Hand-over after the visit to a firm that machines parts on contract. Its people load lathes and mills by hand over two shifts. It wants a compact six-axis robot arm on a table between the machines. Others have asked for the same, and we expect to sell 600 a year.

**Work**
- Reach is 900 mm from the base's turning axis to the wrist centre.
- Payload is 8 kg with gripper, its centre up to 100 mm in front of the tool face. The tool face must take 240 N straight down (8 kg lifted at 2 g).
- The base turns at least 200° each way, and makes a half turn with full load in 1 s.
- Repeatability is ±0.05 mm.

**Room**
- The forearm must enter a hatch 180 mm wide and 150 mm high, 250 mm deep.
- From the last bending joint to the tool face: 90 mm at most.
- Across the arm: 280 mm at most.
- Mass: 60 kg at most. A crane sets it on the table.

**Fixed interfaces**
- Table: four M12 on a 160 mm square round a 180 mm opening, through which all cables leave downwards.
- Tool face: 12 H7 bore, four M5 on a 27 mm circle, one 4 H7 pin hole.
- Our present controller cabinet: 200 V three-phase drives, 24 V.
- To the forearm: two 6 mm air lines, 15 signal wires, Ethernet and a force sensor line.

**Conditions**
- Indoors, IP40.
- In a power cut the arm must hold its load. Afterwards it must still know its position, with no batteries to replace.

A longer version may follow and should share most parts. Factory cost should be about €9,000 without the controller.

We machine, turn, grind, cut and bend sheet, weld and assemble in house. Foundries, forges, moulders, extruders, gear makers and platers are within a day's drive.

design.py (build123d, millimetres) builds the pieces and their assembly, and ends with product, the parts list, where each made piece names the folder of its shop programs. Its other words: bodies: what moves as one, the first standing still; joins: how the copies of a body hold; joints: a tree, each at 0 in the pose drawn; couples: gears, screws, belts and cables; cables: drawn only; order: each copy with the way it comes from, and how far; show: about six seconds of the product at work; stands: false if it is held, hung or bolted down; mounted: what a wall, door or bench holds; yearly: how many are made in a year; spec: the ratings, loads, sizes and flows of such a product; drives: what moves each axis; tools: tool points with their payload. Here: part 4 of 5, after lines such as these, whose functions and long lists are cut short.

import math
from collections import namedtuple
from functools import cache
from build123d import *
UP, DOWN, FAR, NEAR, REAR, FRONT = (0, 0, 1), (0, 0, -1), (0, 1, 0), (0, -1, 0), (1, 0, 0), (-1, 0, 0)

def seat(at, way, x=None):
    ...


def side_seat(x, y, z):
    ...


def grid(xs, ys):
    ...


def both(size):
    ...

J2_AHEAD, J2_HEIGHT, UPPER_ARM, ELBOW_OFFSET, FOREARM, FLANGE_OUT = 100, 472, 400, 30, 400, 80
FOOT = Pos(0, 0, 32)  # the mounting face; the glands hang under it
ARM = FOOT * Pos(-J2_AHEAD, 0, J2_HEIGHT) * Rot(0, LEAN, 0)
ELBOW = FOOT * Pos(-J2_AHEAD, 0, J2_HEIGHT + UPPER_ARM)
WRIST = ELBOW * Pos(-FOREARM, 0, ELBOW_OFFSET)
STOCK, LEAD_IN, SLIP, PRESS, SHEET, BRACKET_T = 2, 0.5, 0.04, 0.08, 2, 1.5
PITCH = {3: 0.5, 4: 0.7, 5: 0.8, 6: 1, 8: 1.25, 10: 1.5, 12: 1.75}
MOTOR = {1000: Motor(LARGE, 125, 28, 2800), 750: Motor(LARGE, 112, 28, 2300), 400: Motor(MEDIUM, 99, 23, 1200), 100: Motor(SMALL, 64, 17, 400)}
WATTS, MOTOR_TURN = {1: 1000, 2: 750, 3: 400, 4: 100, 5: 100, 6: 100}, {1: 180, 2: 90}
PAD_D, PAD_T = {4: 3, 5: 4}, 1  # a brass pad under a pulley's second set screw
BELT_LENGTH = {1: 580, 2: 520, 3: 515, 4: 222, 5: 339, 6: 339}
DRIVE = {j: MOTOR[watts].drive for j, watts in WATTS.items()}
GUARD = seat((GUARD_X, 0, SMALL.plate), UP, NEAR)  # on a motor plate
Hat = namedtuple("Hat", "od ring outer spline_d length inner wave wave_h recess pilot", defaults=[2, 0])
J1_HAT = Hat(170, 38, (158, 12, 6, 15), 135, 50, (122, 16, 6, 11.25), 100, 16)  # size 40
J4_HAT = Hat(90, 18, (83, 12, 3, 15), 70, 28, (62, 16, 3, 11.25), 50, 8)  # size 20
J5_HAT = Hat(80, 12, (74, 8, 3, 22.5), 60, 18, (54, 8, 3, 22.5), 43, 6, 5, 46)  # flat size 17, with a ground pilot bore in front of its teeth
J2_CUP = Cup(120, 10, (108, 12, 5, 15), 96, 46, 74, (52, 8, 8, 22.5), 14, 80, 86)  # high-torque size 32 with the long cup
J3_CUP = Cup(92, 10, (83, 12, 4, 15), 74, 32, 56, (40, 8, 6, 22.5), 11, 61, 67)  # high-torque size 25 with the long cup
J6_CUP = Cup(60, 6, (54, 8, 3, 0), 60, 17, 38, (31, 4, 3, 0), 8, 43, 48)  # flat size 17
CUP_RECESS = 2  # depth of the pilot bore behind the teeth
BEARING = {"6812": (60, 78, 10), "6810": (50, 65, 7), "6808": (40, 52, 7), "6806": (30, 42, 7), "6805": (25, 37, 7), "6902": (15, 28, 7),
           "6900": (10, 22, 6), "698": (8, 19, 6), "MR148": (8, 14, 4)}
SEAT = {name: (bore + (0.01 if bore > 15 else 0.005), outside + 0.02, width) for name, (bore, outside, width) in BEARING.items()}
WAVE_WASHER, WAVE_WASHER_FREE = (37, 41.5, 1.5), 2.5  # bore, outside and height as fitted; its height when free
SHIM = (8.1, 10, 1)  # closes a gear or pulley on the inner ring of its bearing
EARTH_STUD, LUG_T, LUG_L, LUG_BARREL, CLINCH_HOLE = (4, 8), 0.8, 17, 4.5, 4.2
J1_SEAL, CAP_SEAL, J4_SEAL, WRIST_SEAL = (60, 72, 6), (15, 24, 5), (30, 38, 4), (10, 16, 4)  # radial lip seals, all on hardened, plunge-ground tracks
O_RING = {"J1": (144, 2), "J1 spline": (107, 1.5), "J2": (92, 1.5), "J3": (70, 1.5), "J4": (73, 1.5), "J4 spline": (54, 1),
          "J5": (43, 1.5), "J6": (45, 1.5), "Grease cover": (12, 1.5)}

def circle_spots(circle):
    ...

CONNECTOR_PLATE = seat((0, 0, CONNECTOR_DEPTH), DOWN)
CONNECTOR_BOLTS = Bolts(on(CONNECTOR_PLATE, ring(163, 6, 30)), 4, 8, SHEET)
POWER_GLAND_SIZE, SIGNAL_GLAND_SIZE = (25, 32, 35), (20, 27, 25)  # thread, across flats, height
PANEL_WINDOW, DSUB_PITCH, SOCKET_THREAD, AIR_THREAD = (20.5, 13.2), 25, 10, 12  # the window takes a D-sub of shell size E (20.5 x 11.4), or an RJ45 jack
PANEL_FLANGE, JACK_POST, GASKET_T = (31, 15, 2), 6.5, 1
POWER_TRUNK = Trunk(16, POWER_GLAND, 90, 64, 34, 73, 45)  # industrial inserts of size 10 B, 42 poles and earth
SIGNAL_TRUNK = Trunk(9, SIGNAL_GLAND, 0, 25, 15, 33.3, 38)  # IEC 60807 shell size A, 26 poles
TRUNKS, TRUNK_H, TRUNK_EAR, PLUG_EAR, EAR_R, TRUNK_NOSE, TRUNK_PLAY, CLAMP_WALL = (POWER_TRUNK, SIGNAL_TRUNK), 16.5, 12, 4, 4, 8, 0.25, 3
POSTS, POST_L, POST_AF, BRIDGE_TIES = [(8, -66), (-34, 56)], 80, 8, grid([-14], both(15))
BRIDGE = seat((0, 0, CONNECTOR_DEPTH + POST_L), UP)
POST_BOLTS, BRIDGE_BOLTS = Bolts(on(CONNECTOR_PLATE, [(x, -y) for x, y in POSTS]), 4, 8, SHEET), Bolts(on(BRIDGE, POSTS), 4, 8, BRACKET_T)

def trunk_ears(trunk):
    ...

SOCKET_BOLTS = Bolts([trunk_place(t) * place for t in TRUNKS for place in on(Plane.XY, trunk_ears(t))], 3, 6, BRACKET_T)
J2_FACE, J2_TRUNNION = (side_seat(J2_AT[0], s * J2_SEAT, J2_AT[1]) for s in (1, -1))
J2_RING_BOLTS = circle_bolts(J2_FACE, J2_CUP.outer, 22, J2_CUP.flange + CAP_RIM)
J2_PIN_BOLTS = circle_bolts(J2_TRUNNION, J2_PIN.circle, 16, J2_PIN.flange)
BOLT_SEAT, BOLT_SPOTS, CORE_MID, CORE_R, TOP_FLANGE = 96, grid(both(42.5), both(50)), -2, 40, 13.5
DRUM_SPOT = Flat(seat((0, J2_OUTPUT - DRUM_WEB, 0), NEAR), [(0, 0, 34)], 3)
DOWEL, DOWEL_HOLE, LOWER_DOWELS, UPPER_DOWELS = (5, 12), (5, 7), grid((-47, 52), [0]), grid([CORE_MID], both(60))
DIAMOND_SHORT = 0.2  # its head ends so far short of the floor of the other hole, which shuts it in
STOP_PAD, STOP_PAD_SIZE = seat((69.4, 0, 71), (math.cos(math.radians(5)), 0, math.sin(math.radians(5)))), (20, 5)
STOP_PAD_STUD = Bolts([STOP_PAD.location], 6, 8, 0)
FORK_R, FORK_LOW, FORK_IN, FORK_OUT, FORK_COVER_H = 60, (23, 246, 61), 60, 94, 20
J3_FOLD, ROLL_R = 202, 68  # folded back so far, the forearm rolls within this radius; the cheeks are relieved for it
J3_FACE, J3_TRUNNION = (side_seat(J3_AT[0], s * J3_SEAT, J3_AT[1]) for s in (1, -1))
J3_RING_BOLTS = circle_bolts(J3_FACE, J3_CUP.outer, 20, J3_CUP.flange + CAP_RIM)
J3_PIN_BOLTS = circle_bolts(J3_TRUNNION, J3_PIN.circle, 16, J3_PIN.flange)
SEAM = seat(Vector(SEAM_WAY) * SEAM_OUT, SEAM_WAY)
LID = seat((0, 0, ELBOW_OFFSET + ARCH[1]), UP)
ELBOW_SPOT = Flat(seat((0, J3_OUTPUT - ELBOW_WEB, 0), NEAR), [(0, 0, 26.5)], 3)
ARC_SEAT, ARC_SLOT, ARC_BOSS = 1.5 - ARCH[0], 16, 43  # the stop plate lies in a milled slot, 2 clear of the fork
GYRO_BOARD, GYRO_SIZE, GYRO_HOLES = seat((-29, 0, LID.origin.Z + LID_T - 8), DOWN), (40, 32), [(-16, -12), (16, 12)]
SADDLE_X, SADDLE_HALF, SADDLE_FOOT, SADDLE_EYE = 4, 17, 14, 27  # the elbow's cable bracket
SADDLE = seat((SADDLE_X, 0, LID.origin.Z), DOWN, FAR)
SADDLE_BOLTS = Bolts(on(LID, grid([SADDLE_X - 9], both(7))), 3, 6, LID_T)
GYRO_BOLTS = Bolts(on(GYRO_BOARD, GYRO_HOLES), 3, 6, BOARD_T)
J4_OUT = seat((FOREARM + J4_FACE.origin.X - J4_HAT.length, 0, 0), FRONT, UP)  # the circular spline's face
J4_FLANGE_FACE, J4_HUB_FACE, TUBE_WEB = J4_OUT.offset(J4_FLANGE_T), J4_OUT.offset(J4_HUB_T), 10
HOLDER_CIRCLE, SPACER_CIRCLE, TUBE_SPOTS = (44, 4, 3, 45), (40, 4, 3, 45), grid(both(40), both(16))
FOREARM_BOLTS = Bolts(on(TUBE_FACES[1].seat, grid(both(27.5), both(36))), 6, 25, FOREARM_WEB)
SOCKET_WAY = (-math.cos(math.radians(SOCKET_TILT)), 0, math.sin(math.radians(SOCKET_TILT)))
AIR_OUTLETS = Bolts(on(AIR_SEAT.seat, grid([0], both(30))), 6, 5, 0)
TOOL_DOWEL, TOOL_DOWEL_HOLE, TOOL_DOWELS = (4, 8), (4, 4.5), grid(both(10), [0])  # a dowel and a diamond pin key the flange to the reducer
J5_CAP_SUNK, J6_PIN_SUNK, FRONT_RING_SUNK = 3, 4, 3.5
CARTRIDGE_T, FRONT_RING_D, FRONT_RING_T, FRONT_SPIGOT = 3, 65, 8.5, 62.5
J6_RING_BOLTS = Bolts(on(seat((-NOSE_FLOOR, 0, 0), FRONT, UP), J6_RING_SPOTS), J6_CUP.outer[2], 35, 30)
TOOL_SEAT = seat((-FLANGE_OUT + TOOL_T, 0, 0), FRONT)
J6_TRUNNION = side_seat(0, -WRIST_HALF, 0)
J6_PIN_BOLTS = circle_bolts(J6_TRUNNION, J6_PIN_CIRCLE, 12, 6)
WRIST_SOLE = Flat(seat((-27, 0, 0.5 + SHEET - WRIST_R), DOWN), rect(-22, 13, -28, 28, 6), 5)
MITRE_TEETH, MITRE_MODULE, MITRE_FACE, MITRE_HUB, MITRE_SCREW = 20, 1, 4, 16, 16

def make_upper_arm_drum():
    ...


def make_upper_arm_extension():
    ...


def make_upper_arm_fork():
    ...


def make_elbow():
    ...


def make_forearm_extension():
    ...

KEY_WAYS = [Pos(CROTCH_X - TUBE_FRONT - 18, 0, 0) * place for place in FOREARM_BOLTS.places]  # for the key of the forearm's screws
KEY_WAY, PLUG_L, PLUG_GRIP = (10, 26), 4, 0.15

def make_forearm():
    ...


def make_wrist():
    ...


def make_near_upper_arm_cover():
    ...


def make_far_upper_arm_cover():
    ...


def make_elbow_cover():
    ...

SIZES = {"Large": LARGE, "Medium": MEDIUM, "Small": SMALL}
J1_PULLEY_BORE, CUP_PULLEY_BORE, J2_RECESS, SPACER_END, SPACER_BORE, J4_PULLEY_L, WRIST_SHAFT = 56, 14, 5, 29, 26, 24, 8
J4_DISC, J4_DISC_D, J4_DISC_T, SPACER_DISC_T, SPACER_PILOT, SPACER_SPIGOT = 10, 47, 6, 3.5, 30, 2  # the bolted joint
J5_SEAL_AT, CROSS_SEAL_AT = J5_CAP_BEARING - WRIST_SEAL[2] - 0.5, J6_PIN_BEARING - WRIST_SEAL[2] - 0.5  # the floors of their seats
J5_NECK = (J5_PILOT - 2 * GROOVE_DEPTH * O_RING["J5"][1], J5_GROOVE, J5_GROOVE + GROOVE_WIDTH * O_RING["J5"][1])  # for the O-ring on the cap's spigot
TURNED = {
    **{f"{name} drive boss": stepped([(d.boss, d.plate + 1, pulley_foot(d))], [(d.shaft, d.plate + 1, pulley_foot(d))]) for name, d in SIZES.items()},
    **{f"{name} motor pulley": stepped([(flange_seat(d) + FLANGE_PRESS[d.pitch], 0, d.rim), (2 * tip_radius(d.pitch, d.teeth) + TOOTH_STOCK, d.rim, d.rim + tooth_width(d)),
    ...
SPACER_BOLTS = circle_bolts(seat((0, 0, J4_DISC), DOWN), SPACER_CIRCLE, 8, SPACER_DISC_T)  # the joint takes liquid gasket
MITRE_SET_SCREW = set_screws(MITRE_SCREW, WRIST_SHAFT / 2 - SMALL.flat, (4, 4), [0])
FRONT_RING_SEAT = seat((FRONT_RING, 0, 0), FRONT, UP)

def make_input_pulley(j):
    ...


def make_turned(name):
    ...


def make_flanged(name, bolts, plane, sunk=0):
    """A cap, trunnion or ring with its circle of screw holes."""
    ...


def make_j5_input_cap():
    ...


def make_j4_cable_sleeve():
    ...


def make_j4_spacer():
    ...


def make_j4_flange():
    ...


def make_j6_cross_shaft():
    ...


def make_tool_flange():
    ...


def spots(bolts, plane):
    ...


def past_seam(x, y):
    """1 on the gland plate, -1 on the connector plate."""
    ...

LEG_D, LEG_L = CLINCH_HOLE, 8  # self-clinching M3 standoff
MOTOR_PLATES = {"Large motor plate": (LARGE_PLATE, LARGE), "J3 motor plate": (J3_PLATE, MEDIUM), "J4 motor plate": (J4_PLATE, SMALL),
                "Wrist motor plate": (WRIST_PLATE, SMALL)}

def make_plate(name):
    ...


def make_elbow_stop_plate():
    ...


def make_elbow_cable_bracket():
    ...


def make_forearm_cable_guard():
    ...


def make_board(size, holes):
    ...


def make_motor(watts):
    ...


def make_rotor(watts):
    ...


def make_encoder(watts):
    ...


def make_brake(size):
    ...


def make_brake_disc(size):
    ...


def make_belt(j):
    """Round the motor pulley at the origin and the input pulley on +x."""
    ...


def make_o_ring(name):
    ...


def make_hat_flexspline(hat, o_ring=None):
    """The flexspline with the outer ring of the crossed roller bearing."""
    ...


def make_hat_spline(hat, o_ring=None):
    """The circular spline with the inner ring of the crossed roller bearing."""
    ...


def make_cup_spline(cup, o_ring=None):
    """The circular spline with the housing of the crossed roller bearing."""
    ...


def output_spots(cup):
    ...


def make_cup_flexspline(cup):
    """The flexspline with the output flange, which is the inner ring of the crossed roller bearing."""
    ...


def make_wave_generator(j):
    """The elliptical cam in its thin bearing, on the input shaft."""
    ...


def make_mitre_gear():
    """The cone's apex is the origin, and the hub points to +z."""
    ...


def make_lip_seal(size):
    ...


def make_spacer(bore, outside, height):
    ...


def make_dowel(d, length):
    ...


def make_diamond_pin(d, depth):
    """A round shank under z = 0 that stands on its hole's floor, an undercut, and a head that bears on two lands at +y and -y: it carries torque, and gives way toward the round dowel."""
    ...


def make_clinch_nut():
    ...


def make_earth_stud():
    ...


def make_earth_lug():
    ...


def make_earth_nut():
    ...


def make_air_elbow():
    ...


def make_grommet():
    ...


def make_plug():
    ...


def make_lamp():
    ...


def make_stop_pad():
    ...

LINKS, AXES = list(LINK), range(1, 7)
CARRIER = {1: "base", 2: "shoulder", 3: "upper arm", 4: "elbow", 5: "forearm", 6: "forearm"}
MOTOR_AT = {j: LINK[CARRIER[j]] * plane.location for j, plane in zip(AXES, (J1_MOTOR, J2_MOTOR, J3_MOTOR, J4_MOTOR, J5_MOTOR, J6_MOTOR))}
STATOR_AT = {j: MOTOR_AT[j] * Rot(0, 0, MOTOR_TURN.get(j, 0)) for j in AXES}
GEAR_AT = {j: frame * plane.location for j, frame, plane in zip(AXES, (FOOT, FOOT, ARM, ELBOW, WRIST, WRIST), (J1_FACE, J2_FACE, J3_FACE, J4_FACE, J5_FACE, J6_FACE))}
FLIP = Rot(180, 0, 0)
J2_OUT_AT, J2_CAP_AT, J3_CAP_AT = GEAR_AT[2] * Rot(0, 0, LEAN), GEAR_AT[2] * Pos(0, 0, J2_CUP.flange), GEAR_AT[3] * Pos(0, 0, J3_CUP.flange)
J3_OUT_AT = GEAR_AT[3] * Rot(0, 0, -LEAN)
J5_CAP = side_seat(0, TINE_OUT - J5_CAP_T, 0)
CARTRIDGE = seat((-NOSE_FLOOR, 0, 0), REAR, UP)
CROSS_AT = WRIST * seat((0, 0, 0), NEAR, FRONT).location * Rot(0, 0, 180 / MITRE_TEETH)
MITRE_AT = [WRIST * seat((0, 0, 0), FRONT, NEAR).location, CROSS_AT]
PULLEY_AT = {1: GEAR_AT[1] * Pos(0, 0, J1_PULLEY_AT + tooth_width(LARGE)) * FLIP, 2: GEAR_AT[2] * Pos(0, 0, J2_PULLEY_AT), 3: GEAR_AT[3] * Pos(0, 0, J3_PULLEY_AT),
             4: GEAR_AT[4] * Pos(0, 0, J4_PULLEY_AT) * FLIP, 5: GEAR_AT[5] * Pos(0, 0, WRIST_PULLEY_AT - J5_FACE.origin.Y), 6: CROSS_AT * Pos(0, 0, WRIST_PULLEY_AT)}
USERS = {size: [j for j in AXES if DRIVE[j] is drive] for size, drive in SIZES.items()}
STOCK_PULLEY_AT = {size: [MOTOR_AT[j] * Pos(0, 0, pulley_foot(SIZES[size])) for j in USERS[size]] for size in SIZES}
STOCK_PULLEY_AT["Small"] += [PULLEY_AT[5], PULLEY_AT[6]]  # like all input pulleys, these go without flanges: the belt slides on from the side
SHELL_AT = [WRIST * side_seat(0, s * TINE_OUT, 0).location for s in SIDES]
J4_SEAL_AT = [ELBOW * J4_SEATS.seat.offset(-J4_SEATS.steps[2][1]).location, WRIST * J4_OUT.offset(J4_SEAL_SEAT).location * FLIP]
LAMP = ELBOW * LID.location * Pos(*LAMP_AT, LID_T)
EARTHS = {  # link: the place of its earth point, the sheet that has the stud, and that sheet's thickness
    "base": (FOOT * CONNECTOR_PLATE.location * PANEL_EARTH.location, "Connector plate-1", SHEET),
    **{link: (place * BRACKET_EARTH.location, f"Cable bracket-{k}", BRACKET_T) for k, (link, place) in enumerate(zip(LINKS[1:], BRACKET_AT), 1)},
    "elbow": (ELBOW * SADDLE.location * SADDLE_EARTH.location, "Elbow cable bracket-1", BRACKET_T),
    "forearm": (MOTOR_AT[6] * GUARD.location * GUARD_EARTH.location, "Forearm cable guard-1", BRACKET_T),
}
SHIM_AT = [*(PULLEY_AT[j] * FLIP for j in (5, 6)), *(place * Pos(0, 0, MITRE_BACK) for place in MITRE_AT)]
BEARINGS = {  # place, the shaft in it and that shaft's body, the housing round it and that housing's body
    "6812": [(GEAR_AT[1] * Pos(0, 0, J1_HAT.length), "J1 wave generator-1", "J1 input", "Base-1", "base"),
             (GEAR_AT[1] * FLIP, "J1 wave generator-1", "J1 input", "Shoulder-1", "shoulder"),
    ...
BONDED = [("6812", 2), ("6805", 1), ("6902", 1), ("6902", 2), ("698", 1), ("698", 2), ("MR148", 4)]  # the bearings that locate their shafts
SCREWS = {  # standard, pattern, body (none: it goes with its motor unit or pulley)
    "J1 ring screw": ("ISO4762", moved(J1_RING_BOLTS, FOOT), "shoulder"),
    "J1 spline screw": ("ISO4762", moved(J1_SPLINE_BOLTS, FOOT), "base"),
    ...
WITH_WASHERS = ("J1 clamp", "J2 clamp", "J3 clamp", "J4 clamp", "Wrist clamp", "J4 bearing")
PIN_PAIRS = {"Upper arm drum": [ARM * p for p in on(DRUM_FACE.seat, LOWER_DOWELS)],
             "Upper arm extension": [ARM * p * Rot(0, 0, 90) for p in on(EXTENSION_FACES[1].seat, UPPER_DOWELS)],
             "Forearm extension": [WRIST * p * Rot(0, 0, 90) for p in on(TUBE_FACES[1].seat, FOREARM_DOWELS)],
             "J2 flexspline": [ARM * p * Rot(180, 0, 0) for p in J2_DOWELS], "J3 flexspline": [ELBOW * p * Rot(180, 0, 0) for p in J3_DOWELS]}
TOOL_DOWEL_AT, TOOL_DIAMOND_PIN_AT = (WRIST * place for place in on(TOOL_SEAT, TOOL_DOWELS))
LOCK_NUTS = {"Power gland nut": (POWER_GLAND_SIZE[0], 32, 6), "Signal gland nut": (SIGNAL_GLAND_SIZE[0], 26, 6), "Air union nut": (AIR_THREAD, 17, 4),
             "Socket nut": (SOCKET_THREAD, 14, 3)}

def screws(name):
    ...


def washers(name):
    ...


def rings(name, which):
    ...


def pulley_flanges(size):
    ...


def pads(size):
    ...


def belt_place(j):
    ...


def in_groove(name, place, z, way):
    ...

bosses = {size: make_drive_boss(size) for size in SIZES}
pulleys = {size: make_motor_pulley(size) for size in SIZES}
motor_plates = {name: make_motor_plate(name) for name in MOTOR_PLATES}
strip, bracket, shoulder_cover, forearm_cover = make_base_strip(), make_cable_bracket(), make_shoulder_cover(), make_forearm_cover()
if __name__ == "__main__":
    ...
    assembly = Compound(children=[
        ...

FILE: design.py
        J2_CAP_AT * make_flanged("J2 input cap", J2_RING_BOLTS, J2_FACE.offset(J2_CUP.flange)),  # J2 input cap-1
        *[place * Pos(0, 0, 12) * FLIP * make_lip_seal(CAP_SEAL) for place in (J2_CAP_AT, J3_CAP_AT)],  # Input lip seal
        PULLEY_AT[2] * make_input_pulley(2),  # J2 input pulley-1
        FOOT * J2_TRUNNION.location * make_flanged("J2 trunnion", J2_PIN_BOLTS, J2_TRUNNION),  # J2 trunnion-1
        ARM * make_upper_arm_drum(),  # Upper arm drum-1
        ARM * DRUM_SPOT.seat.location * make_plate("J2 output ring"),  # J2 output ring-1
        ARM * STOP_PAD.location * make_stop_pad(),  # Stop pad-1
        ARM * make_upper_arm_extension(),  # Upper arm extension-1
        ARM * make_upper_arm_fork(),  # Upper arm fork-1
        ARM * side_seat(0, -FORK_OUT, 0).location * make_near_upper_arm_cover(),  # Near upper arm cover-1
        ARM * side_seat(0, FORK_OUT, 0).location * make_far_upper_arm_cover(),  # Far upper arm cover-1
        *[place * Pos(0, 0, -DOWEL[1] / 2) * make_dowel(*DOWEL) for place, _ in PIN_PAIRS.values()],  # Dowel
        *[place * make_diamond_pin(*DOWEL_HOLE) for _, place in PIN_PAIRS.values()],  # Diamond pin
        GEAR_AT[3] * make_cup_spline(J3_CUP, "J3"),  # J3 circular spline-1
        J3_OUT_AT * make_cup_flexspline(J3_CUP),  # J3 flexspline-1
        GEAR_AT[3] * make_wave_generator(3),  # J3 wave generator-1
        in_groove("J3", J3_CAP_AT, 0, 1) * make_o_ring("J3"),  # J3 O-ring-1
        J3_CAP_AT * make_flanged("J3 input cap", J3_RING_BOLTS, J3_FACE.offset(J3_CUP.flange)),  # J3 input cap-1
        PULLEY_AT[3] * make_input_pulley(3),  # J3 input pulley-1
        ARM * J3_TRUNNION.location * make_flanged("J3 trunnion", J3_PIN_BOLTS, J3_TRUNNION),  # J3 trunnion-1
        ELBOW * make_elbow(),  # Elbow-1
        ELBOW * ELBOW_SPOT.seat.location * make_plate("J3 output ring"),  # J3 output ring-1
        ELBOW * SEAM.location * make_elbow_cover(),  # Elbow cover-1
        ELBOW * LID.location * make_plate("Elbow top plate"),  # Elbow top plate-1
        ELBOW * side_seat(0, ARC_SEAT, 0).location * make_elbow_stop_plate(),  # Elbow stop plate-1
        ELBOW * SADDLE.location * make_elbow_cable_bracket(),  # Elbow cable bracket-1
        *[place * make_grommet() for place in (ELBOW * seat((SADDLE_X, 0, ELBOW_OFFSET), REAR).location, FOOT * BRIDGE.location)],  # Grommet
        ELBOW * GYRO_BOARD.location * make_board(GYRO_SIZE, GYRO_HOLES),  # Gyro board-1
        *[ELBOW * place * Pos(0, 0, -LEG_L) * make_spacer(3, LEG_D, LEG_L) for place in GYRO_BOLTS.places],  # Gyro leg
        LAMP * make_lamp(),  # Lamp-1
        GEAR_AT[4] * make_hat_flexspline(J4_HAT, "J4"),  # J4 flexspline-1
        GEAR_AT[4] * make_hat_spline(J4_HAT, "J4 spline"),  # J4 circular spline-1
        GEAR_AT[4] * make_wave_generator(4),  # J4 wave generator-1
        in_groove("J4", GEAR_AT[4], 0, -1) * make_o_ring("J4"),  # J4 O-ring-1
        in_groove("J4 spline", GEAR_AT[4], J4_HAT.length, 1) * make_o_ring("J4 spline"),  # J4 spline O-ring-1
        *[place * make_lip_seal(J4_SEAL) for place in J4_SEAL_AT],  # J4 lip seal
        GEAR_AT[4] * make_j4_spacer(),  # J4 spacer-1
        PULLEY_AT[4] * make_input_pulley(4),  # J4 input pulley-1

        WRIST * J4_OUT.location * make_j4_flange(),  # J4 flange-1
        WRIST * J4_OUT.offset(SEAT["6806"][2]).location * make_spacer(*WAVE_WASHER),  # Wave washer-1
        WRIST * J4_HUB_FACE.location * make_j4_cable_sleeve(),  # J4 cable sleeve-1
        WRIST * J4_HUB_FACE.location * make_plate("J4 sleeve holder"),  # J4 sleeve holder-1
        WRIST * make_forearm_extension(),  # Forearm extension-1
        WRIST * make_forearm(),  # Forearm-1
        *[WRIST * place * Pos(0, 0, -18 - PLUG_L) * make_plug() for place in KEY_WAYS],  # Blanking plug
        *[place * forearm_cover for place in SHELL_AT],  # Forearm cover
        *[WRIST * place * make_air_elbow() for place in AIR_OUTLETS.places],  # Air elbow
        GEAR_AT[5] * make_hat_flexspline(J5_HAT),  # J5 flexspline-1
        GEAR_AT[5] * make_hat_spline(J5_HAT),  # J5 circular spline-1
        GEAR_AT[5] * make_wave_generator(5),  # J5 wave generator-1
        GEAR_AT[5] * make_turned("J5 bearing holder"),  # J5 bearing holder-1
        WRIST * J5_CAP.location * make_j5_input_cap(),  # J5 input cap-1
        WRIST * J5_CAP.offset(sum(J5_NECK[1:]) / 2).location * make_o_ring("J5"),  # J5 O-ring-1
        WRIST * J5_CAP.offset(J5_SEAL_AT + WRIST_SEAL[2]).location * FLIP * make_lip_seal(WRIST_SEAL),  # J5 lip seal-1
        WRIST * J6_TRUNNION.offset(CROSS_SEAL_AT + WRIST_SEAL[2]).location * FLIP * make_lip_seal(WRIST_SEAL),  # Cross shaft lip seal-1
        WRIST * make_wrist(),  # Wrist-1
        WRIST * WRIST_SOLE.seat.location * make_plate("Grease cover"),  # Grease cover-1
        in_groove("Grease cover", WRIST * WRIST_SOLE.seat.location, 0, 1) * make_o_ring("Grease cover"),  # Grease cover O-ring-1
        WRIST * J6_TRUNNION.location * make_flanged("J5 trunnion", J6_PIN_BOLTS, J6_TRUNNION, J6_PIN_SUNK),  # J5 trunnion-1
        CROSS_AT * make_j6_cross_shaft(),  # J6 cross shaft-1
        *[place * make_mitre_gear() for place in MITRE_AT],  # Mitre gear
        WRIST * CARTRIDGE.location * make_flanged("J6 bearing cartridge", J6_RING_BOLTS, CARTRIDGE),  # J6 bearing cartridge-1
        WRIST * CARTRIDGE.offset(-CARTRIDGE_T - CUP_RECESS / 2).location * make_o_ring("J6"),  # J6 O-ring-1
        GEAR_AT[6] * make_cup_spline(J6_CUP),  # J6 circular spline-1
        GEAR_AT[6] * make_cup_flexspline(J6_CUP),  # J6 flexspline-1
        GEAR_AT[6] * make_wave_generator(6),  # J6 wave generator-1
        WRIST * FRONT_RING_SEAT.location * make_flanged("Front ring", J6_RING_BOLTS, FRONT_RING_SEAT, FRONT_RING_SUNK),  # Front ring-1
        WRIST * TOOL_SEAT.location * make_tool_flange(),  # Tool flange-1
        TOOL_DOWEL_AT * Pos(0, 0, -TOOL_DOWEL[1] / 2) * make_dowel(*TOOL_DOWEL),  # Tool flange dowel
        TOOL_DIAMOND_PIN_AT * make_diamond_pin(*TOOL_DOWEL_HOLE),  # Tool flange diamond pin
        *[MOTOR_AT[j] * motor_plates["Large motor plate"] for j in (1, 2)],  # Large motor plate
        MOTOR_AT[3] * motor_plates["J3 motor plate"],  # J3 motor plate-1
        MOTOR_AT[4] * motor_plates["J4 motor plate"],  # J4 motor plate-1
        *[MOTOR_AT[j] * motor_plates["Wrist motor plate"] for j in (5, 6)],  # Wrist motor plate
        MOTOR_AT[6] * GUARD.location * make_forearm_cable_guard(),  # Forearm cable guard-1
        *[ELBOW * place * Pos(0, 0, -BRACKET_T) * FLIP * make_clinch_nut() for place in SADDLE_BOLTS.places],  # Clinch nut
        *[place * Pos(0, 0, -sheet) * make_earth_stud() for place, _, sheet in EARTHS.values()],  # Earth stud
        *[place * make_earth_lug() for place, *_ in EARTHS.values()],  # Earth lug
        *[place * Pos(0, 0, LUG_T) * make_earth_nut() for place, *_ in EARTHS.values()],  # Earth nut
        *[place * make_spacer(*SHIM) for place in SHIM_AT],  # Shim ring
        *[belt_place(j) * make_belt(5) for j in (5, 6)],  # Wrist belt
        belt_place(1) * make_belt(1),  # J1 belt-1
        belt_place(2) * make_belt(2),  # J2 belt-1
        belt_place(3) * make_belt(3),  # J3 belt-1
        belt_place(4) * make_belt(4),  # J4 belt-1
        STATOR_AT[1] * make_motor(1000),  # 1000 W motor-1
        MOTOR_AT[1] * make_rotor(1000),  # 1000 W rotor-1
        STATOR_AT[1] * make_encoder(1000),  # 1000 W encoder-1
        STATOR_AT[2] * make_motor(750),  # 750 W motor-1
        MOTOR_AT[2] * make_rotor(750),  # 750 W rotor-1
        STATOR_AT[2] * make_encoder(750),  # 750 W encoder-1
        STATOR_AT[3] * make_motor(400),  # 400 W motor-1
        MOTOR_AT[3] * make_rotor(400),  # 400 W rotor-1
        STATOR_AT[3] * make_encoder(400),  # 400 W encoder-1
        *[STATOR_AT[j] * make_motor(100) for j in USERS["Small"]],  # 100 W motor
        *[MOTOR_AT[j] * make_rotor(100) for j in USERS["Small"]],  # 100 W rotor
        *[STATOR_AT[j] * make_encoder(100) for j in USERS["Small"]],  # 100 W encoder
        *[MOTOR_AT[j] * make_brake("Large") for j in USERS["Large"]],  # Large brake
        *[MOTOR_AT[j] * make_brake_disc("Large") for j in USERS["Large"]],  # Large brake disc
        *[MOTOR_AT[j] * bosses["Large"] for j in USERS["Large"]],  # Large drive boss
        *[place * pulleys["Large"] for place in STOCK_PULLEY_AT["Large"]],  # Large motor pulley
        *pulley_flanges("Large"),  # Large pulley flange
        *pads("Large"),  # Large pulley pad
        *[MOTOR_AT[j] * make_brake("Medium") for j in USERS["Medium"]],  # Medium brake
        *[MOTOR_AT[j] * make_brake_disc("Medium") for j in USERS["Medium"]],  # Medium brake disc
        *[MOTOR_AT[j] * bosses["Medium"] for j in USERS["Medium"]],  # Medium drive boss
        *[place * pulleys["Medium"] for place in STOCK_PULLEY_AT["Medium"]],  # Medium motor pulley
        *pulley_flanges("Medium"),  # Medium pulley flange
        *pads("Medium"),  # Medium pulley pad
        *[MOTOR_AT[j] * make_brake("Small") for j in USERS["Small"]],  # Small brake
        *[MOTOR_AT[j] * make_brake_disc("Small") for j in USERS["Small"]],  # Small brake disc
        *[MOTOR_AT[j] * bosses["Small"] for j in USERS["Small"]],  # Small drive boss
        *[place * pulleys["Small"] for place in STOCK_PULLEY_AT["Small"]],  # Small motor pulley
        *pulley_flanges("Small"),  # Small pulley flange
        *pads("Small"),  # Small pulley pad
        *rings("6812", "inner"),  # Bearing 6812 inner ring
        *rings("6812", "outer"),  # Bearing 6812 outer ring
        *rings("6810", "inner"),  # Bearing 6810 inner ring
        *rings("6810", "outer"),  # Bearing 6810 outer ring
        *rings("6808", "inner"),  # Bearing 6808 inner ring
        *rings("6808", "outer"),  # Bearing 6808 outer ring
        *rings("6806", "inner"),  # Bearing 6806 inner ring
        *rings("6806", "outer"),  # Bearing 6806 outer ring
        *rings("6805", "inner"),  # Bearing 6805 inner ring
        *rings("6805", "outer"),  # Bearing 6805 outer ring
        *rings("6902", "inner"),  # Bearing 6902 inner ring
        *rings("6902", "outer"),  # Bearing 6902 outer ring
        *rings("6900", "inner"),  # Bearing 6900 inner ring
        *rings("6900", "outer"),  # Bearing 6900 outer ring
        *rings("698", "inner"),  # Bearing 698 inner ring
        *rings("698", "outer"),  # Bearing 698 outer ring
        *rings("MR148", "inner"),  # Bearing MR148 inner ring
        *rings("MR148", "outer"),  # Bearing MR148 outer ring
        *screws("J1 ring screw"),  # J1 ring screw
        *screws("J1 spline screw"),  # J1 spline screw
        *screws("J1 clamp screw"),  # J1 clamp screw
        *screws("Top cover screw"),  # Top cover screw
        *screws("Rear plate screw"),  # Rear plate screw
        *screws("Bottom cover screw"),  # Bottom cover screw
        *screws("Connector plate screw"),  # Connector plate screw
        *screws("Port cover screw"),  # Port cover screw
        *screws("Strip screw"),  # Strip screw
        *screws("Inlet screw"),  # Inlet screw
        *screws("Post screw"),  # Post screw
        *screws("Base bracket screw"),  # Base bracket screw
        *screws("Trunk socket screw"),  # Trunk socket screw
        *screws("Trunk plug screw"),  # Trunk plug screw
        *screws("J2 ring screw"),  # J2 ring screw
        *screws("J2 trunnion screw"),  # J2 trunnion screw
        *screws("J2 clamp screw"),  # J2 clamp screw
        *screws("Shoulder cover screw"),  # Shoulder cover screw
        *screws("Back cover screw"),  # Back cover screw
        *screws("Control board screw"),  # Control board screw
        *screws("Shoulder bracket screw"),  # Shoulder bracket screw
        *screws("J2 output screw"),  # J2 output screw
        *screws("Upper arm screw"),  # Upper arm screw
        *screws("Fork screw"),  # Fork screw
        *screws("J3 ring screw"),  # J3 ring screw
        *screws("J3 trunnion screw"),  # J3 trunnion screw
        *screws("J3 clamp screw"),  # J3 clamp screw
        *screws("Upper arm cover screw"),  # Upper arm cover screw
        *screws("Fork bracket screw"),  # Fork bracket screw
        *screws("J3 output screw"),  # J3 output screw
        *screws("J4 ring screw"),  # J4 ring screw
        *screws("J4 clamp screw"),  # J4 clamp screw
        *screws("Elbow cover screw"),  # Elbow cover screw
        *screws("Top plate screw"),  # Top plate screw
        *screws("Elbow bracket screw"),  # Elbow bracket screw
        *screws("Gyro board screw"),  # Gyro board screw
        *screws("Stop plate screw"),  # Stop plate screw
        *screws("J4 spacer screw"),  # J4 spacer screw
        *screws("J4 bearing screw"),  # J4 bearing screw
        *screws("J4 spline screw"),  # J4 spline screw
        *screws("Sleeve holder screw"),  # Sleeve holder screw
        *screws("Extension screw"),  # Extension screw
        *screws("Clip screw"),  # Clip screw
        *screws("Forearm screw"),  # Forearm screw
        *screws("J5 spline screw"),  # J5 spline screw
        *screws("Wrist clamp screw"),  # Wrist clamp screw
        *screws("Guard screw"),  # Guard screw
        *screws("Forearm cover screw"),  # Forearm cover screw
        *screws("Outlet screw"),  # Outlet screw
        *screws("J5 ring screw"),  # J5 ring screw
        *screws("J5 trunnion screw"),  # J5 trunnion screw
        *screws("J6 ring screw"),  # J6 ring screw
        *screws("Wrist screw"),  # Wrist screw
        *screws("Tool flange screw"),  # Tool flange screw
        *screws("Mitre set screw"),  # Mitre set screw
        *screws("J1 pulley set screw"),  # J1 pulley set screw
        *screws("J2 pulley set screw"),  # J2 pulley set screw
        *screws("J3 pulley set screw"),  # J3 pulley set screw
        *screws("J4 pulley set screw"),  # J4 pulley set screw
        *screws("Large motor screw"),  # Large motor screw
        *screws("Large brake screw"),  # Large brake screw
        *screws("Large boss set screw"),  # Large boss set screw
        *screws("Large pulley set screw"),  # Large pulley set screw
        *screws("Medium motor screw"),  # Medium motor screw
        *screws("Medium brake screw"),  # Medium brake screw
        *screws("Medium boss set screw"),  # Medium boss set screw
        *screws("Medium pulley set screw"),  # Medium pulley set screw
        *screws("Small motor screw"),  # Small motor screw
        *screws("Small brake screw"),  # Small brake screw
        *screws("Small boss set screw"),  # Small boss set screw
        *screws("Small pulley set screw"),  # Small pulley set screw
        *washers("J1 clamp"),  # J1 clamp washer
        *washers("J2 clamp"),  # J2 clamp washer
        *washers("J3 clamp"),  # J3 clamp washer
        *washers("J4 clamp"),  # J4 clamp washer
        *washers("Wrist clamp"),  # Wrist clamp washer
        *washers("J4 bearing"),  # J4 bearing washer
    ])


# ---------------------------------------------------------------- the product
def xyz(vector):
    return [round(v, 3) + 0.0 for v in vector]


def spot(place, *point):
    return xyz((place * Pos(*point)).position)


def way(place, *direction):
    return xyz((place * Pos(*direction)).position - place.position)


def copies(name, count=1, first=1):
    return [f"{name}-{k}" for k in range(first, first + count)]


def one(*names):
    return [f"{name}-1" for name in names]


def every(name):
    return copies(name, len(SCREWS[name.replace("washer", "screw")][1].places))


def size_of(j):
    return next(size for size in SIZES if j in USERS[size])


def of_unit(j, name, count=1):
    """The copies of a piece that belong to the motor unit of axis j."""
    return copies(f"{size_of(j)} {name}", count, USERS[size_of(j)].index(j) * count + 1)


def of_motor(j, part):
    return f"{WATTS[j]} W {part}-{max(j - 3, 1)}"


def pulley_set(size, k):
    """A pulley, its two flanges if it is on a motor, its two set screws and the pad under the second."""
    flanges = copies(f"{size} pulley flange", 2, 2 * k - 1) if k <= len(USERS[size]) else []
    return [f"{size} motor pulley-{k}", *flanges, *copies(f"{size} pulley set screw", 2, 2 * k - 1), f"{size} pulley pad-{k}"]


def bearing(name, k=1):
    return [f"Bearing {name} {which} ring-{k}" for which in ("inner", "outer")]


PLATE_OF = {1: "Large motor plate-1", 2: "Large motor plate-2", 3: "J3 motor plate-1", 4: "J4 motor plate-1", 5: "Wrist motor plate-1", 6: "Wrist motor plate-2"}
BELT_OF = {j: f"J{j} belt-1" if j < 5 else f"Wrist belt-{j - 4}" for j in AXES}
MOTOR_PULLEY = {j: pulley_set(size_of(j), USERS[size_of(j)].index(j) + 1) for j in AXES}
INPUT_PULLEY = {j: f"J{j} input pulley-1" if j < 5 else f"Small motor pulley-{j - 1}" for j in AXES}
RATIO = {1: 80, 2: 100, 3: 80, 4: 50, 5: 80, 6: 50}
REDUCER = {1: ("hollow hat", 40, 2000, 2300, 1400), 2: ("high-torque long cup", 32, 1250, 620, 520), 3: ("high-torque long cup", 25, 560, 280, 280),
           4: ("hollow hat", 20, 310, 370, 160), 5: ("flat hat", 17, 130, 220, 70),
           6: ("flat cup", 17, 230, 110, 80)}  # type, size, and grams of circular spline, flexspline and wave generator
BRAKE = {"Large": (4, 750), "Medium": (2, 420), "Small": (0.5, 130)}  # N m, grams
WHITE, BLUE, STEEL, BLACK = "#e9e9ec paint", "#1f2f9e paint", "steel", "black plastic"


def made(material, finish, *names):
    return {name: {"folder": name.lower().replace(" ", "_"), "material": material, "finish": finish} for name in names}


def bought(name, finish, grams, material="steel", threads=()):
    return {"bought": name, "finish": finish, "material": material, "grams": grams, **({"threads": list(threads)} if threads else {})}


def thread(d, start, end, male=False, pitch=None):
    return {"male": male, "d": d, "pitch": pitch or PITCH[d], "from": xyz(start), "to": xyz(end)}


def tapped(points, d, z0, z1):
    return [thread(d, (x, y, z0), (x, y, z1)) for x, y in points]


def reducer_pieces(j, unit):
    kind, size, *grams = REDUCER[j]
    name = f"strain wave reducer, {kind} type, size {size}, {RATIO[j]}:1, with crossed roller bearing"
    hat = isinstance(unit, Hat)
    spline = tapped(circle_spots(unit.inner), unit.inner[2], unit.length, unit.length - 2.7 * unit.inner[2]) if hat else ()
    output = () if hat else tapped(output_spots(unit), unit.inner[2], -unit.depth, unit.hub - unit.depth - 1.5)
    flange = tapped(circle_spots(SPACER_CIRCLE), SPACER_BOLTS.d, J4_DISC, J4_DISC + J4_DISC_T) if j == 4 else ()
    return {f"J{j} circular spline": bought(name, STEEL, grams[0], threads=spline), f"J{j} flexspline": bought(name, STEEL, grams[1], threads=output),
            f"J{j} wave generator": bought(name, STEEL, grams[2], threads=flange)}


def motor_pieces(watts):
    name, grams = f"AC servo motor 200 V {watts} W, {6000 if watts > 400 else 6500} rpm, with long shaft and batteryless absolute encoder", MOTOR[watts].grams
    return {f"{watts} W motor": bought(name, "black paint", round(0.68 * grams)), f"{watts} W rotor": bought(name, STEEL, round(0.26 * grams)),
            f"{watts} W encoder": bought(name, BLACK, round(0.06 * grams), "PA6")}


def bearing_piece(name):
    bore, outside, width = BEARING[name]
    if bore <= 25 and name.isdigit():
        return {"bought": f"BEARING {name}"}
    return bought(f"sealed ball bearing {name}, {bore} x {outside} x {width}", STEEL, round(0.0021 * (outside ** 2 - bore ** 2) * width, 1))


DSUB_THREADS, JACK_THREADS = (tapped(grid(both(DSUB_PITCH / 2), [0]), 3, 0, height) for height in (JACK_POST, PANEL_FLANGE[2]))
SCREW_FINISH = {**{f"{name} screw": "blackened steel" for name in ("Strip", "Top cover")},
                **{f"{name} screw": "zinc steel" for name in ("Rear plate", "Bottom cover", "Port cover", "Back cover", "Upper arm", "Top plate", "Elbow bracket", "Stop plate", "Wrist")}}
pieces = {
    **made("aluminium A356", WHITE, "Base", "Shoulder", "Shoulder back cover", "Upper arm drum", "Upper arm extension", "Upper arm fork", "Elbow",
           "Forearm extension", "Forearm"),
    **made("aluminium A356", BLUE, "Wrist"),
    **made("ABS", "#e9e9ec plastic", "Shoulder cover", "Near upper arm cover", "Far upper arm cover", "Elbow cover", "Forearm cover"),
    **made("stainless steel 304", "stainless steel", "Base top cover", "Base bottom cover", "Port cover", "Connector plate", "Gland plate", "Base strip", "Elbow stop plate"),
    **made("steel DC01", WHITE, "Base rear plate", "Elbow top plate"),
    **made("steel DC01", BLUE, "Grease cover"),
    **made("steel DC01", "zinc steel", "J4 sleeve holder", "Base cable bracket", "Cable bracket", "Elbow cable bracket", "Forearm cable guard"),
    **made("mild steel S235", "zinc steel", *MOTOR_PLATES, "J2 output ring", "J3 output ring"),
    **made("aluminium 6061-T6", "aluminium", *(name for name in TURNED if "pulley" in name), "J1 cable sleeve", "J2 input cap", "J3 input cap", "J4 flange",
           "J5 input cap", "J5 bearing holder", "J6 bearing cartridge"),
    **made("steel C45", "blackened steel", *(f"{size} drive boss" for size in SIZES), "J2 trunnion", "J3 trunnion", "J4 spacer", "J4 cable sleeve", "J5 trunnion",
           "J6 cross shaft"),
    **made("stainless steel 303", "stainless steel", "Front ring", "Tool flange"),
    **made("FR4", "green", "Control board", "Gyro board"),
    **{name: spec for j, unit in zip(AXES, (J1_HAT, J2_CUP, J3_CUP, J4_HAT, J5_HAT, J6_CUP)) for name, spec in reducer_pieces(j, unit).items()},
    **{name: spec for watts in MOTOR for name, spec in motor_pieces(watts).items()},
    **{f"{size} {part}": bought(f"spring-applied brake 24 V, {torque} N m", "zinc steel", round(share * grams))
       for size, (torque, grams) in BRAKE.items() for part, share in (("brake", 0.92), ("brake disc", 0.08))},
    **{BELT_OF[j][:-2]: bought(f"toothed belt {BELT_LENGTH[j]}-{d.pitch}GT-{d.belt}", "black rubber", round(BELT_LENGTH[j] * d.belt * d.pitch / 1400), "rubber CR")
       for j, d in DRIVE.items()},
    **{f"Bearing {name} {which} ring": bearing_piece(name) for name in BEARINGS for which in ("inner", "outer")},
    **{f"{name} O-ring": {"bought": f"ORING {bore}x{cord}"} for name, (bore, cord) in O_RING.items()},
    **{name: bought("radial lip seal {} x {} x {}".format(*size), "black rubber", size[0] // 4, "rubber FKM")
       for name, size in (("J1 lip seal", J1_SEAL), ("Input lip seal", CAP_SEAL), ("J4 lip seal", J4_SEAL), ("J5 lip seal", WRIST_SEAL),
                          ("Cross shaft lip seal", WRIST_SEAL))},
    **{name: {"bought": f"{standard} M{bolts.d}x{bolts.length}", **({"finish": SCREW_FINISH[name]} if name in SCREW_FINISH else {})}
       for name, (standard, bolts, _) in SCREWS.items()},
    **{f"{name} washer": {"bought": f"ISO7089 M{SCREWS[f'{name} screw'][1].d}"} for name in WITH_WASHERS},
    **{f"{size} pulley pad": bought(f"brass pad for an M{d.pulley_screw[0]} set screw", "brass", round(PAD_D[d.pulley_screw[0]] ** 2 / 150, 2), "brass") for size, d in SIZES.items()},
    **{name: bought(f"lock nut M{d}", "nickel", round(d ** 2 / 36), "brass", [thread(d, (0, 0, 0), (0, 0, height), pitch=1.5 if d > 12 else 1)]) for name, (d, _, height) in LOCK_NUTS.items()},
    **{name: bought(f"cable gland M{d}", BLACK, d, "PA6", [thread(d, (0, 0, 0), (0, 0, -9), True, 1.5)])
       for name, d in (("Power gland", POWER_GLAND_SIZE[0]), ("Signal gland", SIGNAL_GLAND_SIZE[0]))},
    "Air union": bought("bulkhead push-in union for 6 mm tube, M12", "nickel", 18, "brass", [thread(AIR_THREAD, (0, 0, 0), (0, 0, -12), True, 1)]),
    "Air elbow": bought("push-in elbow for 6 mm tube, M6, with barbed tail", "light grey plastic", 7, "PBT", [thread(AIR_OUTLETS.d, (0, 0, 0), (0, 0, -AIR_OUTLETS.length), True)]),
    "Force sensor socket": bought("8-pin round panel socket, M10", BLACK, 8, "brass", [thread(SOCKET_THREAD, (0, 0, 0), (0, 0, -7), True, 1)]),
    "User inlet": bought("15-pin high-density D-sub socket with hooded plug, 30 V 1 A", "#e8dfc8 plastic", 35, "ABS", DSUB_THREADS),
    "User outlet": bought("15-pin high-density D-sub socket with jack posts, 30 V 1 A", BLACK, 9, "PBT", DSUB_THREADS),
    "Ethernet jack": bought("RJ45 Cat 5e panel jack on a D-sub flange", BLACK, 9, "PBT", JACK_THREADS),
    "Socket gasket": bought("D-sub flange gasket, size E", "#d8c820 rubber", 0.3, "rubber EPDM"),
    **{name: bought(text, BLACK, grams, "PBT", tapped(trunk_ears(trunk), SOCKET_BOLTS.d, 0, -TRUNK_EAR)) for name, text, grams, trunk in (
        ("Power socket", "keyed industrial panel socket, size 10 B, 42 poles and leading earth, 250 V 10 A a pole", 85, POWER_TRUNK),
        ("Signal socket", "26-pole high-density D-sub panel socket with back shell and jack posts, 50 V 2 A", 14, SIGNAL_TRUNK))},
    "Power plug": bought("keyed industrial cable plug with hood and clamp, size 10 B, 42 poles and leading earth, 250 V 10 A a pole", BLACK, 110, "PBT"),
    "Signal plug": bought("26-pole high-density D-sub cable plug with hood and clamp, 50 V 2 A", BLACK, 22, "PBT"),
    "Bracket post": bought(f"hexagon spacer M{POST_BOLTS.d} x {POST_L}, tapped at both ends", "zinc steel", 32,
                           threads=[*tapped([(0, 0)], POST_BOLTS.d, 0, POST_BOLTS.length + 2), *tapped([(0, 0)], POST_BOLTS.d, POST_L, POST_L - POST_BOLTS.length - 2)]),
    "Edge guard": bought("clip-on edge guard strip for 1.5 mm sheet", BLACK, 1, "PA6"),
    "Lamp": bought("LED indicator lamp 5 V 0.1 W, M10", "#e8401a plastic", 6, "PC", [thread(SOCKET_THREAD, (0, 0, 0), (0, 0, -10), True, 1)]),
    "Stop pad": bought("urethane bumper 20 x 5 on an M6 stud", "black rubber", 6, "TPU", [thread(STOP_PAD_STUD.d, (0, 0, 0), (0, 0, -STOP_PAD_STUD.length), True)]),
    "Mitre gear": bought("hardened mitre gear, module 1, 20 teeth", STEEL, 18,
                         threads=[thread(MITRE_SET_SCREW.d, (MITRE_HUB / 2, 0, MITRE_SCREW), (WRIST_SHAFT / 2 - 0.5, 0, MITRE_SCREW))]),
    "Grommet": bought("open cable grommet 24 x 27", "black rubber", 1, "rubber EPDM"),
    "Blanking plug": bought("ribbed nylon blanking plug for a 10 mm hole", "white plastic", 0.3, "PA6"),
    "Board spacer": bought("nylon spacer 3.2 x 6 x 6", "white plastic", 0.2, "PA6"),
    "Gyro leg": {"bought": f"STANDOFF M3x{LEG_L}"},
    "Clinch nut": {"bought": "CLINCH M3"},
    "Earth stud": {"bought": "STUD M{}x{}".format(*EARTH_STUD)},
    "Earth lug": bought("crimp ring terminal M4 for 2.5 to 6 mm2", "nickel", 0.7, "copper"),
    "Earth nut": {"bought": f"ISO10511 M{EARTH_STUD[0]}"},
    "Wave washer": bought("bearing preload wave washer {} x {}, {} high as fitted and {} free, 100 N".format(*WAVE_WASHER, WAVE_WASHER_FREE), STEEL, 0.7, "spring steel"),
    "Shim ring": bought("shim ring 8 x 10 x 1", STEEL, 0.2),
    "Dowel": {"bought": "ISO2338 {}x{}".format(*DOWEL)},
    "Tool flange dowel": {"bought": "ISO2338 {}x{}".format(*TOOL_DOWEL)},
    **{name: bought(f"hardened diamond locating pin {d}, shank m6 {depth} long, head g6 {depth - DIAMOND_SHORT} long", STEEL, grams)
       for name, (d, depth), grams in (("Diamond pin", DOWEL_HOLE, 1.8), ("Tool flange diamond pin", TOOL_DOWEL_HOLE, 0.7))},
}

PINS = {**{host: [f"Dowel-{k}", f"Diamond pin-{k}"] for k, host in enumerate(PIN_PAIRS, 1)}, "J6 flexspline": one("Tool flange dowel", "Tool flange diamond pin")}
bodies = {
    "base": [*one("Base", "J1 circular spline", "J1 spline O-ring", "J1 lip seal")],
    "shoulder": [*one("Shoulder", "Shoulder back cover", "Control board", "Cable bracket", "J1 flexspline", "J1 O-ring", "J1 cable sleeve", "J2 circular spline",
                      "J2 O-ring", "J2 input cap", "Input lip seal", "J2 trunnion", "Edge guard"), *copies("Shoulder cover", 2), *copies("Board spacer", 4)],
    "upper arm": [*one("Upper arm drum", "Upper arm extension", "Upper arm fork", "Near upper arm cover", "Far upper arm cover", "Stop pad", "J2 flexspline",
                       "J3 circular spline", "J3 O-ring", "J3 input cap", "J3 trunnion", "J2 output ring"), "Input lip seal-2", "Cable bracket-2", "Edge guard-2",
                  *PINS["Upper arm drum"], *PINS["Upper arm extension"], *PINS["J2 flexspline"]],
    "elbow": [*one("Elbow", "Elbow cover", "Elbow top plate", "Elbow stop plate", "Elbow cable bracket", "Grommet", "Gyro board", "Lamp", "J3 flexspline", "J4 flexspline",
                   "J3 output ring", "J4 O-ring", "J4 lip seal"), *PINS["J3 flexspline"], "Socket nut-2", *copies("Gyro leg", 2), *copies("Clinch nut", 2)],
    "forearm": [*one("Forearm", "Forearm extension", "J4 circular spline", "J4 spline O-ring", "J4 flange", "J4 cable sleeve", "J4 sleeve holder", "J5 circular spline",
                     "Wave washer", "J5 input cap", "J5 O-ring", "J5 lip seal", "User outlet", "Forearm cable guard"), "J4 lip seal-2", "Ethernet jack-2", "Force sensor socket-2",
                *copies("Forearm cover", 2), *copies("Air elbow", 2), *PINS["Forearm extension"], *copies("Blanking plug", 4), *copies("Socket gasket", 2, 3)],
    "wrist": one("Wrist", "J5 flexspline", "J5 bearing holder", "J5 trunnion", "Cross shaft lip seal", "J6 bearing cartridge", "J6 O-ring", "J6 circular spline", "Front ring",
                 "Grease cover", "Grease cover O-ring"),
    "flange": [*one("Tool flange", "J6 flexspline"), *PINS["J6 flexspline"]],
    **{f"J{j} input": one(f"J{j} wave generator", f"J{j} input pulley") for j in (1, 2, 3)},
    "J4 input": one("J4 wave generator", "J4 spacer", "J4 input pulley"),
    "J5 input": ["J5 wave generator-1", "Shim ring-1", *pulley_set("Small", 4)],
    "J6 input": [*one("J6 wave generator", "Mitre gear", "Mitre set screw"), "Shim ring-3"],
    "J6 cross shaft": ["J6 cross shaft-1", "Mitre gear-2", "Mitre set screw-2", "Shim ring-2", "Shim ring-4", *pulley_set("Small", 5)],
    **{f"J{j} rotor": [of_motor(j, "rotor"), *of_unit(j, "drive boss"), *of_unit(j, "boss set screw", 2), *of_unit(j, "brake disc"), *MOTOR_PULLEY[j]] for j in AXES},
}
joins = [["J1 cable sleeve-1", "Shoulder-1", "press"], ["J1 lip seal-1", "Base-1", "press"], ["Input lip seal-1", "J2 input cap-1", "press"],
         ["Input lip seal-2", "J3 input cap-1", "press"], ["J4 lip seal-1", "Elbow-1", "press"], *([leg, "Elbow top plate-1", "press"] for leg in copies("Gyro leg", 2)),
         *([pin, *one(host), "press"] for host, pins in PINS.items() for pin in pins)]
joins += [[*one(piece, host), "press"] for piece, host in (("J5 lip seal", "J5 input cap"), ("Cross shaft lip seal", "J5 trunnion"), ("J5 bearing holder", "Wrist"))]
joins += [["J4 lip seal-2", "J4 flange-1", "press"]]
joins += [[f"Edge guard-{k}", f"Cable bracket-{k}", "clamp"] for k in (1, 2)]
joins += [[plug, "Forearm-1", "press"] for plug in copies("Blanking plug", 4)]
# Legs, nuts and studs are self-clinching: pressed in, they lock in the sheet
joins += [[nut, "Elbow cable bracket-1", "press"] for nut in copies("Clinch nut", 2)]
for k, (link, (_, sheet, _)) in enumerate(EARTHS.items(), 1):
    bodies[link] += [f"Earth {part}-{k}" for part in ("stud", "lug", "nut")]
    joins.append([f"Earth stud-{k}", sheet, "press"])
joins += [[flange, parts[0], "press"] for parts in MOTOR_PULLEY.values() for flange in parts[1:3]]
for name, (_, _, body) in SCREWS.items():
    if body:
        bodies[body] += every(name) + (every(name.replace("screw", "washer")) if name[:-6] in WITH_WASHERS else [])
for j in AXES:
    bodies[CARRIER[j]] += [of_motor(j, "motor"), of_motor(j, "encoder"), PLATE_OF[j], BELT_OF[j], *of_unit(j, "brake"), *of_unit(j, "motor screw", DRIVE[j].screws),
                           *of_unit(j, "brake screw", DRIVE[j].screws)]
for name, fitted in BEARINGS.items():
    for k, (_, shaft, shaft_body, housing, housing_body) in enumerate(fitted, 1):
        inner, outer = bearing(name, k)
        bodies[shaft_body].append(inner)
        bodies[housing_body].append(outer)
        joins.append([inner, shaft, "glue" if name == "6805" else "press"])
        if (name, k) in BONDED:
            joins.append([outer, housing, "glue"])

# J2's pad meets the shoulder 3 degrees past the rear limit. The other ends are kept by the controller's safety-rated limits, which cut the drives;
# the empty threads in the base's roof, the drum and the elbow take the stop screws that a user fits to narrow the range of J1, J2 or J3.
RANGE = {1: (-240, 240), 2: (-158, 65), 3: (-61, J3_FOLD), 4: (-200, 200), 5: (-135, 135), 6: (-360, 360)}
AXIS = {1: UP, 2: FAR, 3: FAR, 4: FRONT, 5: FAR, 6: FRONT}

# Ratings lie within the motor's torque through gearing of 70% efficiency; the peaks are about the reducers' repeated peak torques.
RATING = {1: (267, 675, 294), 2: (178, 433, 300), 3: (82, 178, 360), 4: (16.6, 54, 450), 5: (16.6, 30, 450), 6: (9.4, 23, 720)}  # N m rated and peak, degrees a second
# A flexspline turns against its wave generator; J4's output is the circular spline, which turns with it and takes one turn more.
INPUT_TURNS = {j: ratio + 1 if j == 4 else -ratio for j, ratio in RATIO.items()}


def hinge(name, fixed, moving, place, axis, **more):
    return {"name": name, "type": "hinge", "on": fixed, "moves": moving, "at": spot(place, 0, 0, 0), "axis": list(axis), **more}


joints = [*(hinge(f"J{j}", LINKS[j - 1], LINKS[j], GEAR_AT[j], AXIS[j], range=list(RANGE[j])) for j in AXES),
          *(hinge(f"J{j} input", LINKS[j - 1], f"J{j} input", GEAR_AT[j], AXIS[j]) for j in AXES),
          hinge("J6 cross shaft", "wrist", "J6 cross shaft", PULLEY_AT[6], NEAR),
          *(hinge(f"J{j} rotor", CARRIER[j], f"J{j} rotor", MOTOR_AT[j], way(MOTOR_AT[j], 0, 0, 1)) for j in AXES)]
couples = [*({"follows": f"J{j} input", "drive": f"J{j}", "ratio": INPUT_TURNS[j], "unit": True,
              "between": [f"J{j} wave generator-1", f"J{j} circular spline-1" if j == 4 else f"J{j} flexspline-1"]} for j in AXES),
           # When J5 turns, the J6 belt also turns the cross shaft by J5's angle, which the controller takes off
           {"follows": "J6 cross shaft", "drive": "J6 input", "ratio": -1, "between": ["Mitre gear-2", "Mitre gear-1"]},
           *({"follows": f"J{j} rotor", "drive": f"J{j} input" if j < 6 else "J6 cross shaft", "between": [MOTOR_PULLEY[j][0], INPUT_PULLEY[j]], "belt": BELT_OF[j]} for j in AXES)]


# ---------------------------------------------------------------- order of assembly
def put(what, direction=None, travel=0, *then):
    step = {"put": [what] if isinstance(what, str) else what}
    if then:
        return {**step, "path": [xyz(Vector(d) * t) for d, t in zip((direction, *then[::2]), (travel, *then[1::2]))]}
    return {**step, "from": list(direction), "travel": travel} if direction else step


def group(name, *steps):
    return {"group": name, "steps": list(steps)}


def screw_in(name, only=None, *then):
    """The steps that put in a pattern of screws, after their washers, one step for each way that they point."""
    bolts, ways = SCREWS[name][1], {}
    for copy, place in zip(every(name), bolts.places):
        if not only or copy in only:
            ways.setdefault(tuple(way(place, 0, 0, 1)), []).append(copy)
    steps = [put(names, direction, bolts.length + (35 if SCREWS[name][0] == "ISO4026" and not then else 2), *then) for direction, names in ways.items()]
    under = [put([copy.replace("screw", "washer") for copy in names], direction, 10) for direction, names in ways.items() if name[:-6] in WITH_WASHERS]
    return under + steps


def flanged_pulley(parts, place):
    return group(parts[0], put(parts[0]), put(parts[1], way(place, 0, 0, -1), 10), put(parts[2], way(place, 0, 0, 1), 10))


def lock_pulley(size, parts):
    first, second = screw_in(f"{size} pulley set screw", parts)
    return [first, {**second, "put": parts[-1:]}, second]


def motor_unit(j):
    out, size, count = way(MOTOR_AT[j], 0, 0, 1), size_of(j), DRIVE[j].screws
    return [flanged_pulley(MOTOR_PULLEY[j], MOTOR_AT[j]),
            group(f"J{j} motor unit", put([of_motor(j, part) for part in ("motor", "rotor", "encoder")]), put(PLATE_OF[j], out, 60),
                  *screw_in(f"{size} motor screw", of_unit(j, "motor screw", count)), put(of_unit(j, "drive boss"), out, 60),
                  *screw_in(f"{size} boss set screw", of_unit(j, "boss set screw", 2)), put(of_unit(j, "brake") + of_unit(j, "brake disc"), out, 60),
                  *screw_in(f"{size} brake screw", of_unit(j, "brake screw", count)), put(f"@{MOTOR_PULLEY[j][0]}", out, 40),
                  *lock_pulley(size, MOTOR_PULLEY[j]))]


def lay_belt(j):
    return {"put": [BELT_OF[j]], "in_place": "wound"}  # an endless belt, looped over the motor's pulley and slid onto the other before the plate is drawn back


def earthed(link):
    """The sheet of a link's earth point, with its stud, lug and nut."""
    (place, sheet, _), k = EARTHS[link], list(EARTHS).index(link) + 1
    return [put(sheet), put(f"Earth stud-{k}", way(place, 0, 0, -1), 10), *(put(f"Earth {part}-{k}", way(place, 0, 0, 1), 10) for part in ("lug", "nut"))]


def panel_screws(side):
    name = "Connector plate screw"
    return screw_in(name, [copy for copy, at in zip(every(name), spots(CONNECTOR_BOLTS, CONNECTOR_PLATE)) if past_seam(*at) == side])


def reducer(j):
    return one(f"J{j} circular spline", f"J{j} flexspline", f"J{j} wave generator")


def cup_joint(j):
    """J2 and J3 are built alike: reducer and cap from the far side, output screws and trunnion from the near side."""
    support = bearing("6812", 3) if j == 2 else bearing("6810")
    return [group(f"J{j} reducer", put(reducer(j)[:2]), put(PINS[f"J{j} flexspline"], NEAR, 15)), put(f"@J{j} reducer", FAR, 90),
            group(f"J{j} shaft", put(f"J{j} wave generator-1"), put(bearing("6900", j - 1), NEAR, 15), put(bearing("6902", j - 1), FAR, 40)),
            put(f"@J{j} shaft", FAR, 80), put(f"J{j} O-ring-1", FAR, 30),
            group(f"J{j} cap", put(f"J{j} input cap-1"), put(f"Input lip seal-{j - 1}", NEAR, 25)), put(f"@J{j} cap", FAR, 50), *screw_in(f"J{j} ring screw"),
            put(f"J{j} output ring-1", NEAR, 160), put(every(f"J{j} output screw"), NEAR, 170),
            group(f"J{j} support", put(f"J{j} trunnion-1"), put(support, FAR, 25)), put(f"@J{j} support", NEAR, 60), *screw_in(f"J{j} trunnion screw"),
            put(INPUT_PULLEY[j], FAR, 30), *screw_in(f"J{j} pulley set screw"),
            *motor_unit(j), put(f"@J{j} motor unit", FAR, 170), *screw_in(f"J{j} clamp screw"), lay_belt(j)]


ARM_UP, ARM_DOWN = way(ARM, 0, 0, 1), way(ARM, 0, 0, -1)
order = [
    put("Base-1"), put("J1 lip seal-1", UP, 80),
    group("J1 reducer", put(reducer(1)), put(bearing("6812"), DOWN, 50), put(bearing("6812", 2), UP, 20)),
    group("shoulder", put("Shoulder-1"), put("J1 cable sleeve-1", DOWN, 40), put("J1 O-ring-1", DOWN, 110),
          put("@J1 reducer", DOWN, 120), *screw_in("J1 ring screw"), put("J1 spline O-ring-1", DOWN, 60)),
    put("@shoulder", UP, 110), put(every("J1 spline screw"), DOWN, 230), put(INPUT_PULLEY[1], DOWN, 200),
    put("J1 pulley set screw-1", REAR, 200), put("J1 pulley set screw-2", FAR, 80),
    *motor_unit(1), put("@J1 motor unit", UP, 10, REAR, 120), put(every("J1 clamp washer"), UP, 110), put(every("J1 clamp screw"), UP, 120), lay_belt(1),
    put(copies("Board spacer", 4), REAR, 20), put("Control board-1", REAR, 30), *screw_in("Control board screw"),
    group("shoulder bracket", *earthed("shoulder"), put("Edge guard-1", NEAR, 30)), put("@shoulder bracket", NEAR, 40), *screw_in("Shoulder bracket screw"),
    group("drum", put("Upper arm drum-1"), put(PINS["Upper arm drum"], ARM_UP, 15), put("Stop pad-1", way(ARM * STOP_PAD.location, 0, 0, 1), 15)),
    put("@drum", UP, 170), *cup_joint(2),
    group("fork", put("Upper arm extension-1"), put(PINS["Upper arm extension"], ARM_UP, 15), put("Upper arm fork-1", ARM_UP, 20), put(every("Fork screw"), ARM_DOWN, 120)),
    put("@fork", ARM_UP, 20), *(step for k, (_, y) in enumerate(BOLT_SPOTS, 1) for step in screw_in("Upper arm screw", [f"Upper arm screw-{k}"], FAR if y > 0 else NEAR, 50)),
    group("fork bracket", *earthed("upper arm"), put("Edge guard-2", NEAR, 30)), put("@fork bracket", NEAR, 40), *screw_in("Fork bracket screw"),
    group("elbow", put("Elbow-1"), put("Elbow stop plate-1", NEAR, 10), *screw_in("Stop plate screw"), put("J4 lip seal-1", FRONT, 40)),
    put("@elbow", UP, 150), *cup_joint(3),
    put("J4 O-ring-1", FRONT, 30), put(reducer(4)[:2], FRONT, 50), *screw_in("J4 ring screw"),
    group("J4 shaft", put("J4 wave generator-1"), put("J4 spacer-1", REAR, 10), put(every("J4 spacer screw"), REAR, 60), put(bearing("6806"), REAR, 50),
          put(bearing("6806", 2), FRONT, 20)),
    put("@J4 shaft", FRONT, 80), put("J4 spline O-ring-1", FRONT, 25),
    group("J4 flange", put("J4 flange-1"), put("J4 lip seal-2", REAR, 20), put("Wave washer-1", REAR, 15)), put("@J4 flange", FRONT, 20), *screw_in("J4 spline screw"),
    # Both rings of the 6805 are bonded, on the bench. Sleeve, bearing and pulley then go in and out as one, from behind, held by the pulley's two set screws;
    # the flange, the shaft with its bearings and the reducer come off to the front, and no bond is broken.
    group("J4 sleeve", put("J4 cable sleeve-1"), put(bearing("6805"), REAR, 20)),
    group("J4 pulley", put(INPUT_PULLEY[4]), put("@J4 sleeve", REAR, 115), *screw_in("J4 bearing screw")),
    put("@J4 pulley", REAR, 210), *screw_in("J4 pulley set screw"), put("J4 sleeve holder-1", FRONT, 10), *screw_in("Sleeve holder screw"),
    *motor_unit(4), put("@J4 motor unit", REAR, 150), put(every("J4 clamp washer"), REAR, 110), put(every("J4 clamp screw"), REAR, 120), lay_belt(4),
    group("forearm extension", put("Forearm extension-1"), put(PINS["Forearm extension"], FRONT, 15)),
    put("@forearm extension", FRONT, 40), put(every("Extension screw"), FRONT, 90), *screw_in("Clip screw"), put("Forearm-1", FRONT, 20),
    *(step for k, place in enumerate(FOREARM_BOLTS.places, 1) for step in screw_in("Forearm screw", [f"Forearm screw-{k}"], FAR if place.position.Y > 0 else NEAR, 30)),
    put(copies("Blanking plug", 4), FRONT, 140), put(copies("Air elbow", 2), UP, 20), put("Force sensor socket-2", SOCKET_WAY, 15),
    # The J5 reducer, the J6 reducer and the mitre gears each have a grease chamber of their own; the faces that are screwed straight onto the wrist go together with liquid gasket.
    group("J6 shaft", put("J6 wave generator-1"), put(bearing("MR148", 3), REAR, 45)),
    group("J6 input", put("J6 bearing cartridge-1"), put("@J6 shaft", FRONT, 55), put(bearing("MR148", 4), REAR, 25),
          put("Shim ring-3", REAR, 25), put("Mitre gear-1", REAR, 25), *screw_in("Mitre set screw", ["Mitre set screw-1"]), put("J6 O-ring-1", FRONT, 15)),
    group("J6 reducer", put(reducer(6)[:2]), put(PINS["J6 flexspline"], FRONT, 15)),
    group("wrist set", put("Wrist-1"), put("Grease cover O-ring-1", DOWN, 10), put("Grease cover-1", DOWN, 10), *screw_in("Wrist screw"),
          put("J5 bearing holder-1", FAR, 30), put("@J6 input", FRONT, 85), put("@J6 reducer", FRONT, 40),
          put("Front ring-1", FRONT, 15), *screw_in("J6 ring screw"), put("Tool flange-1", FRONT, 15),
          *screw_in("Tool flange screw"), put(reducer(5)[:2], FAR, 30), *screw_in("J5 ring screw")),
    put("@wrist set", FRONT, 110),
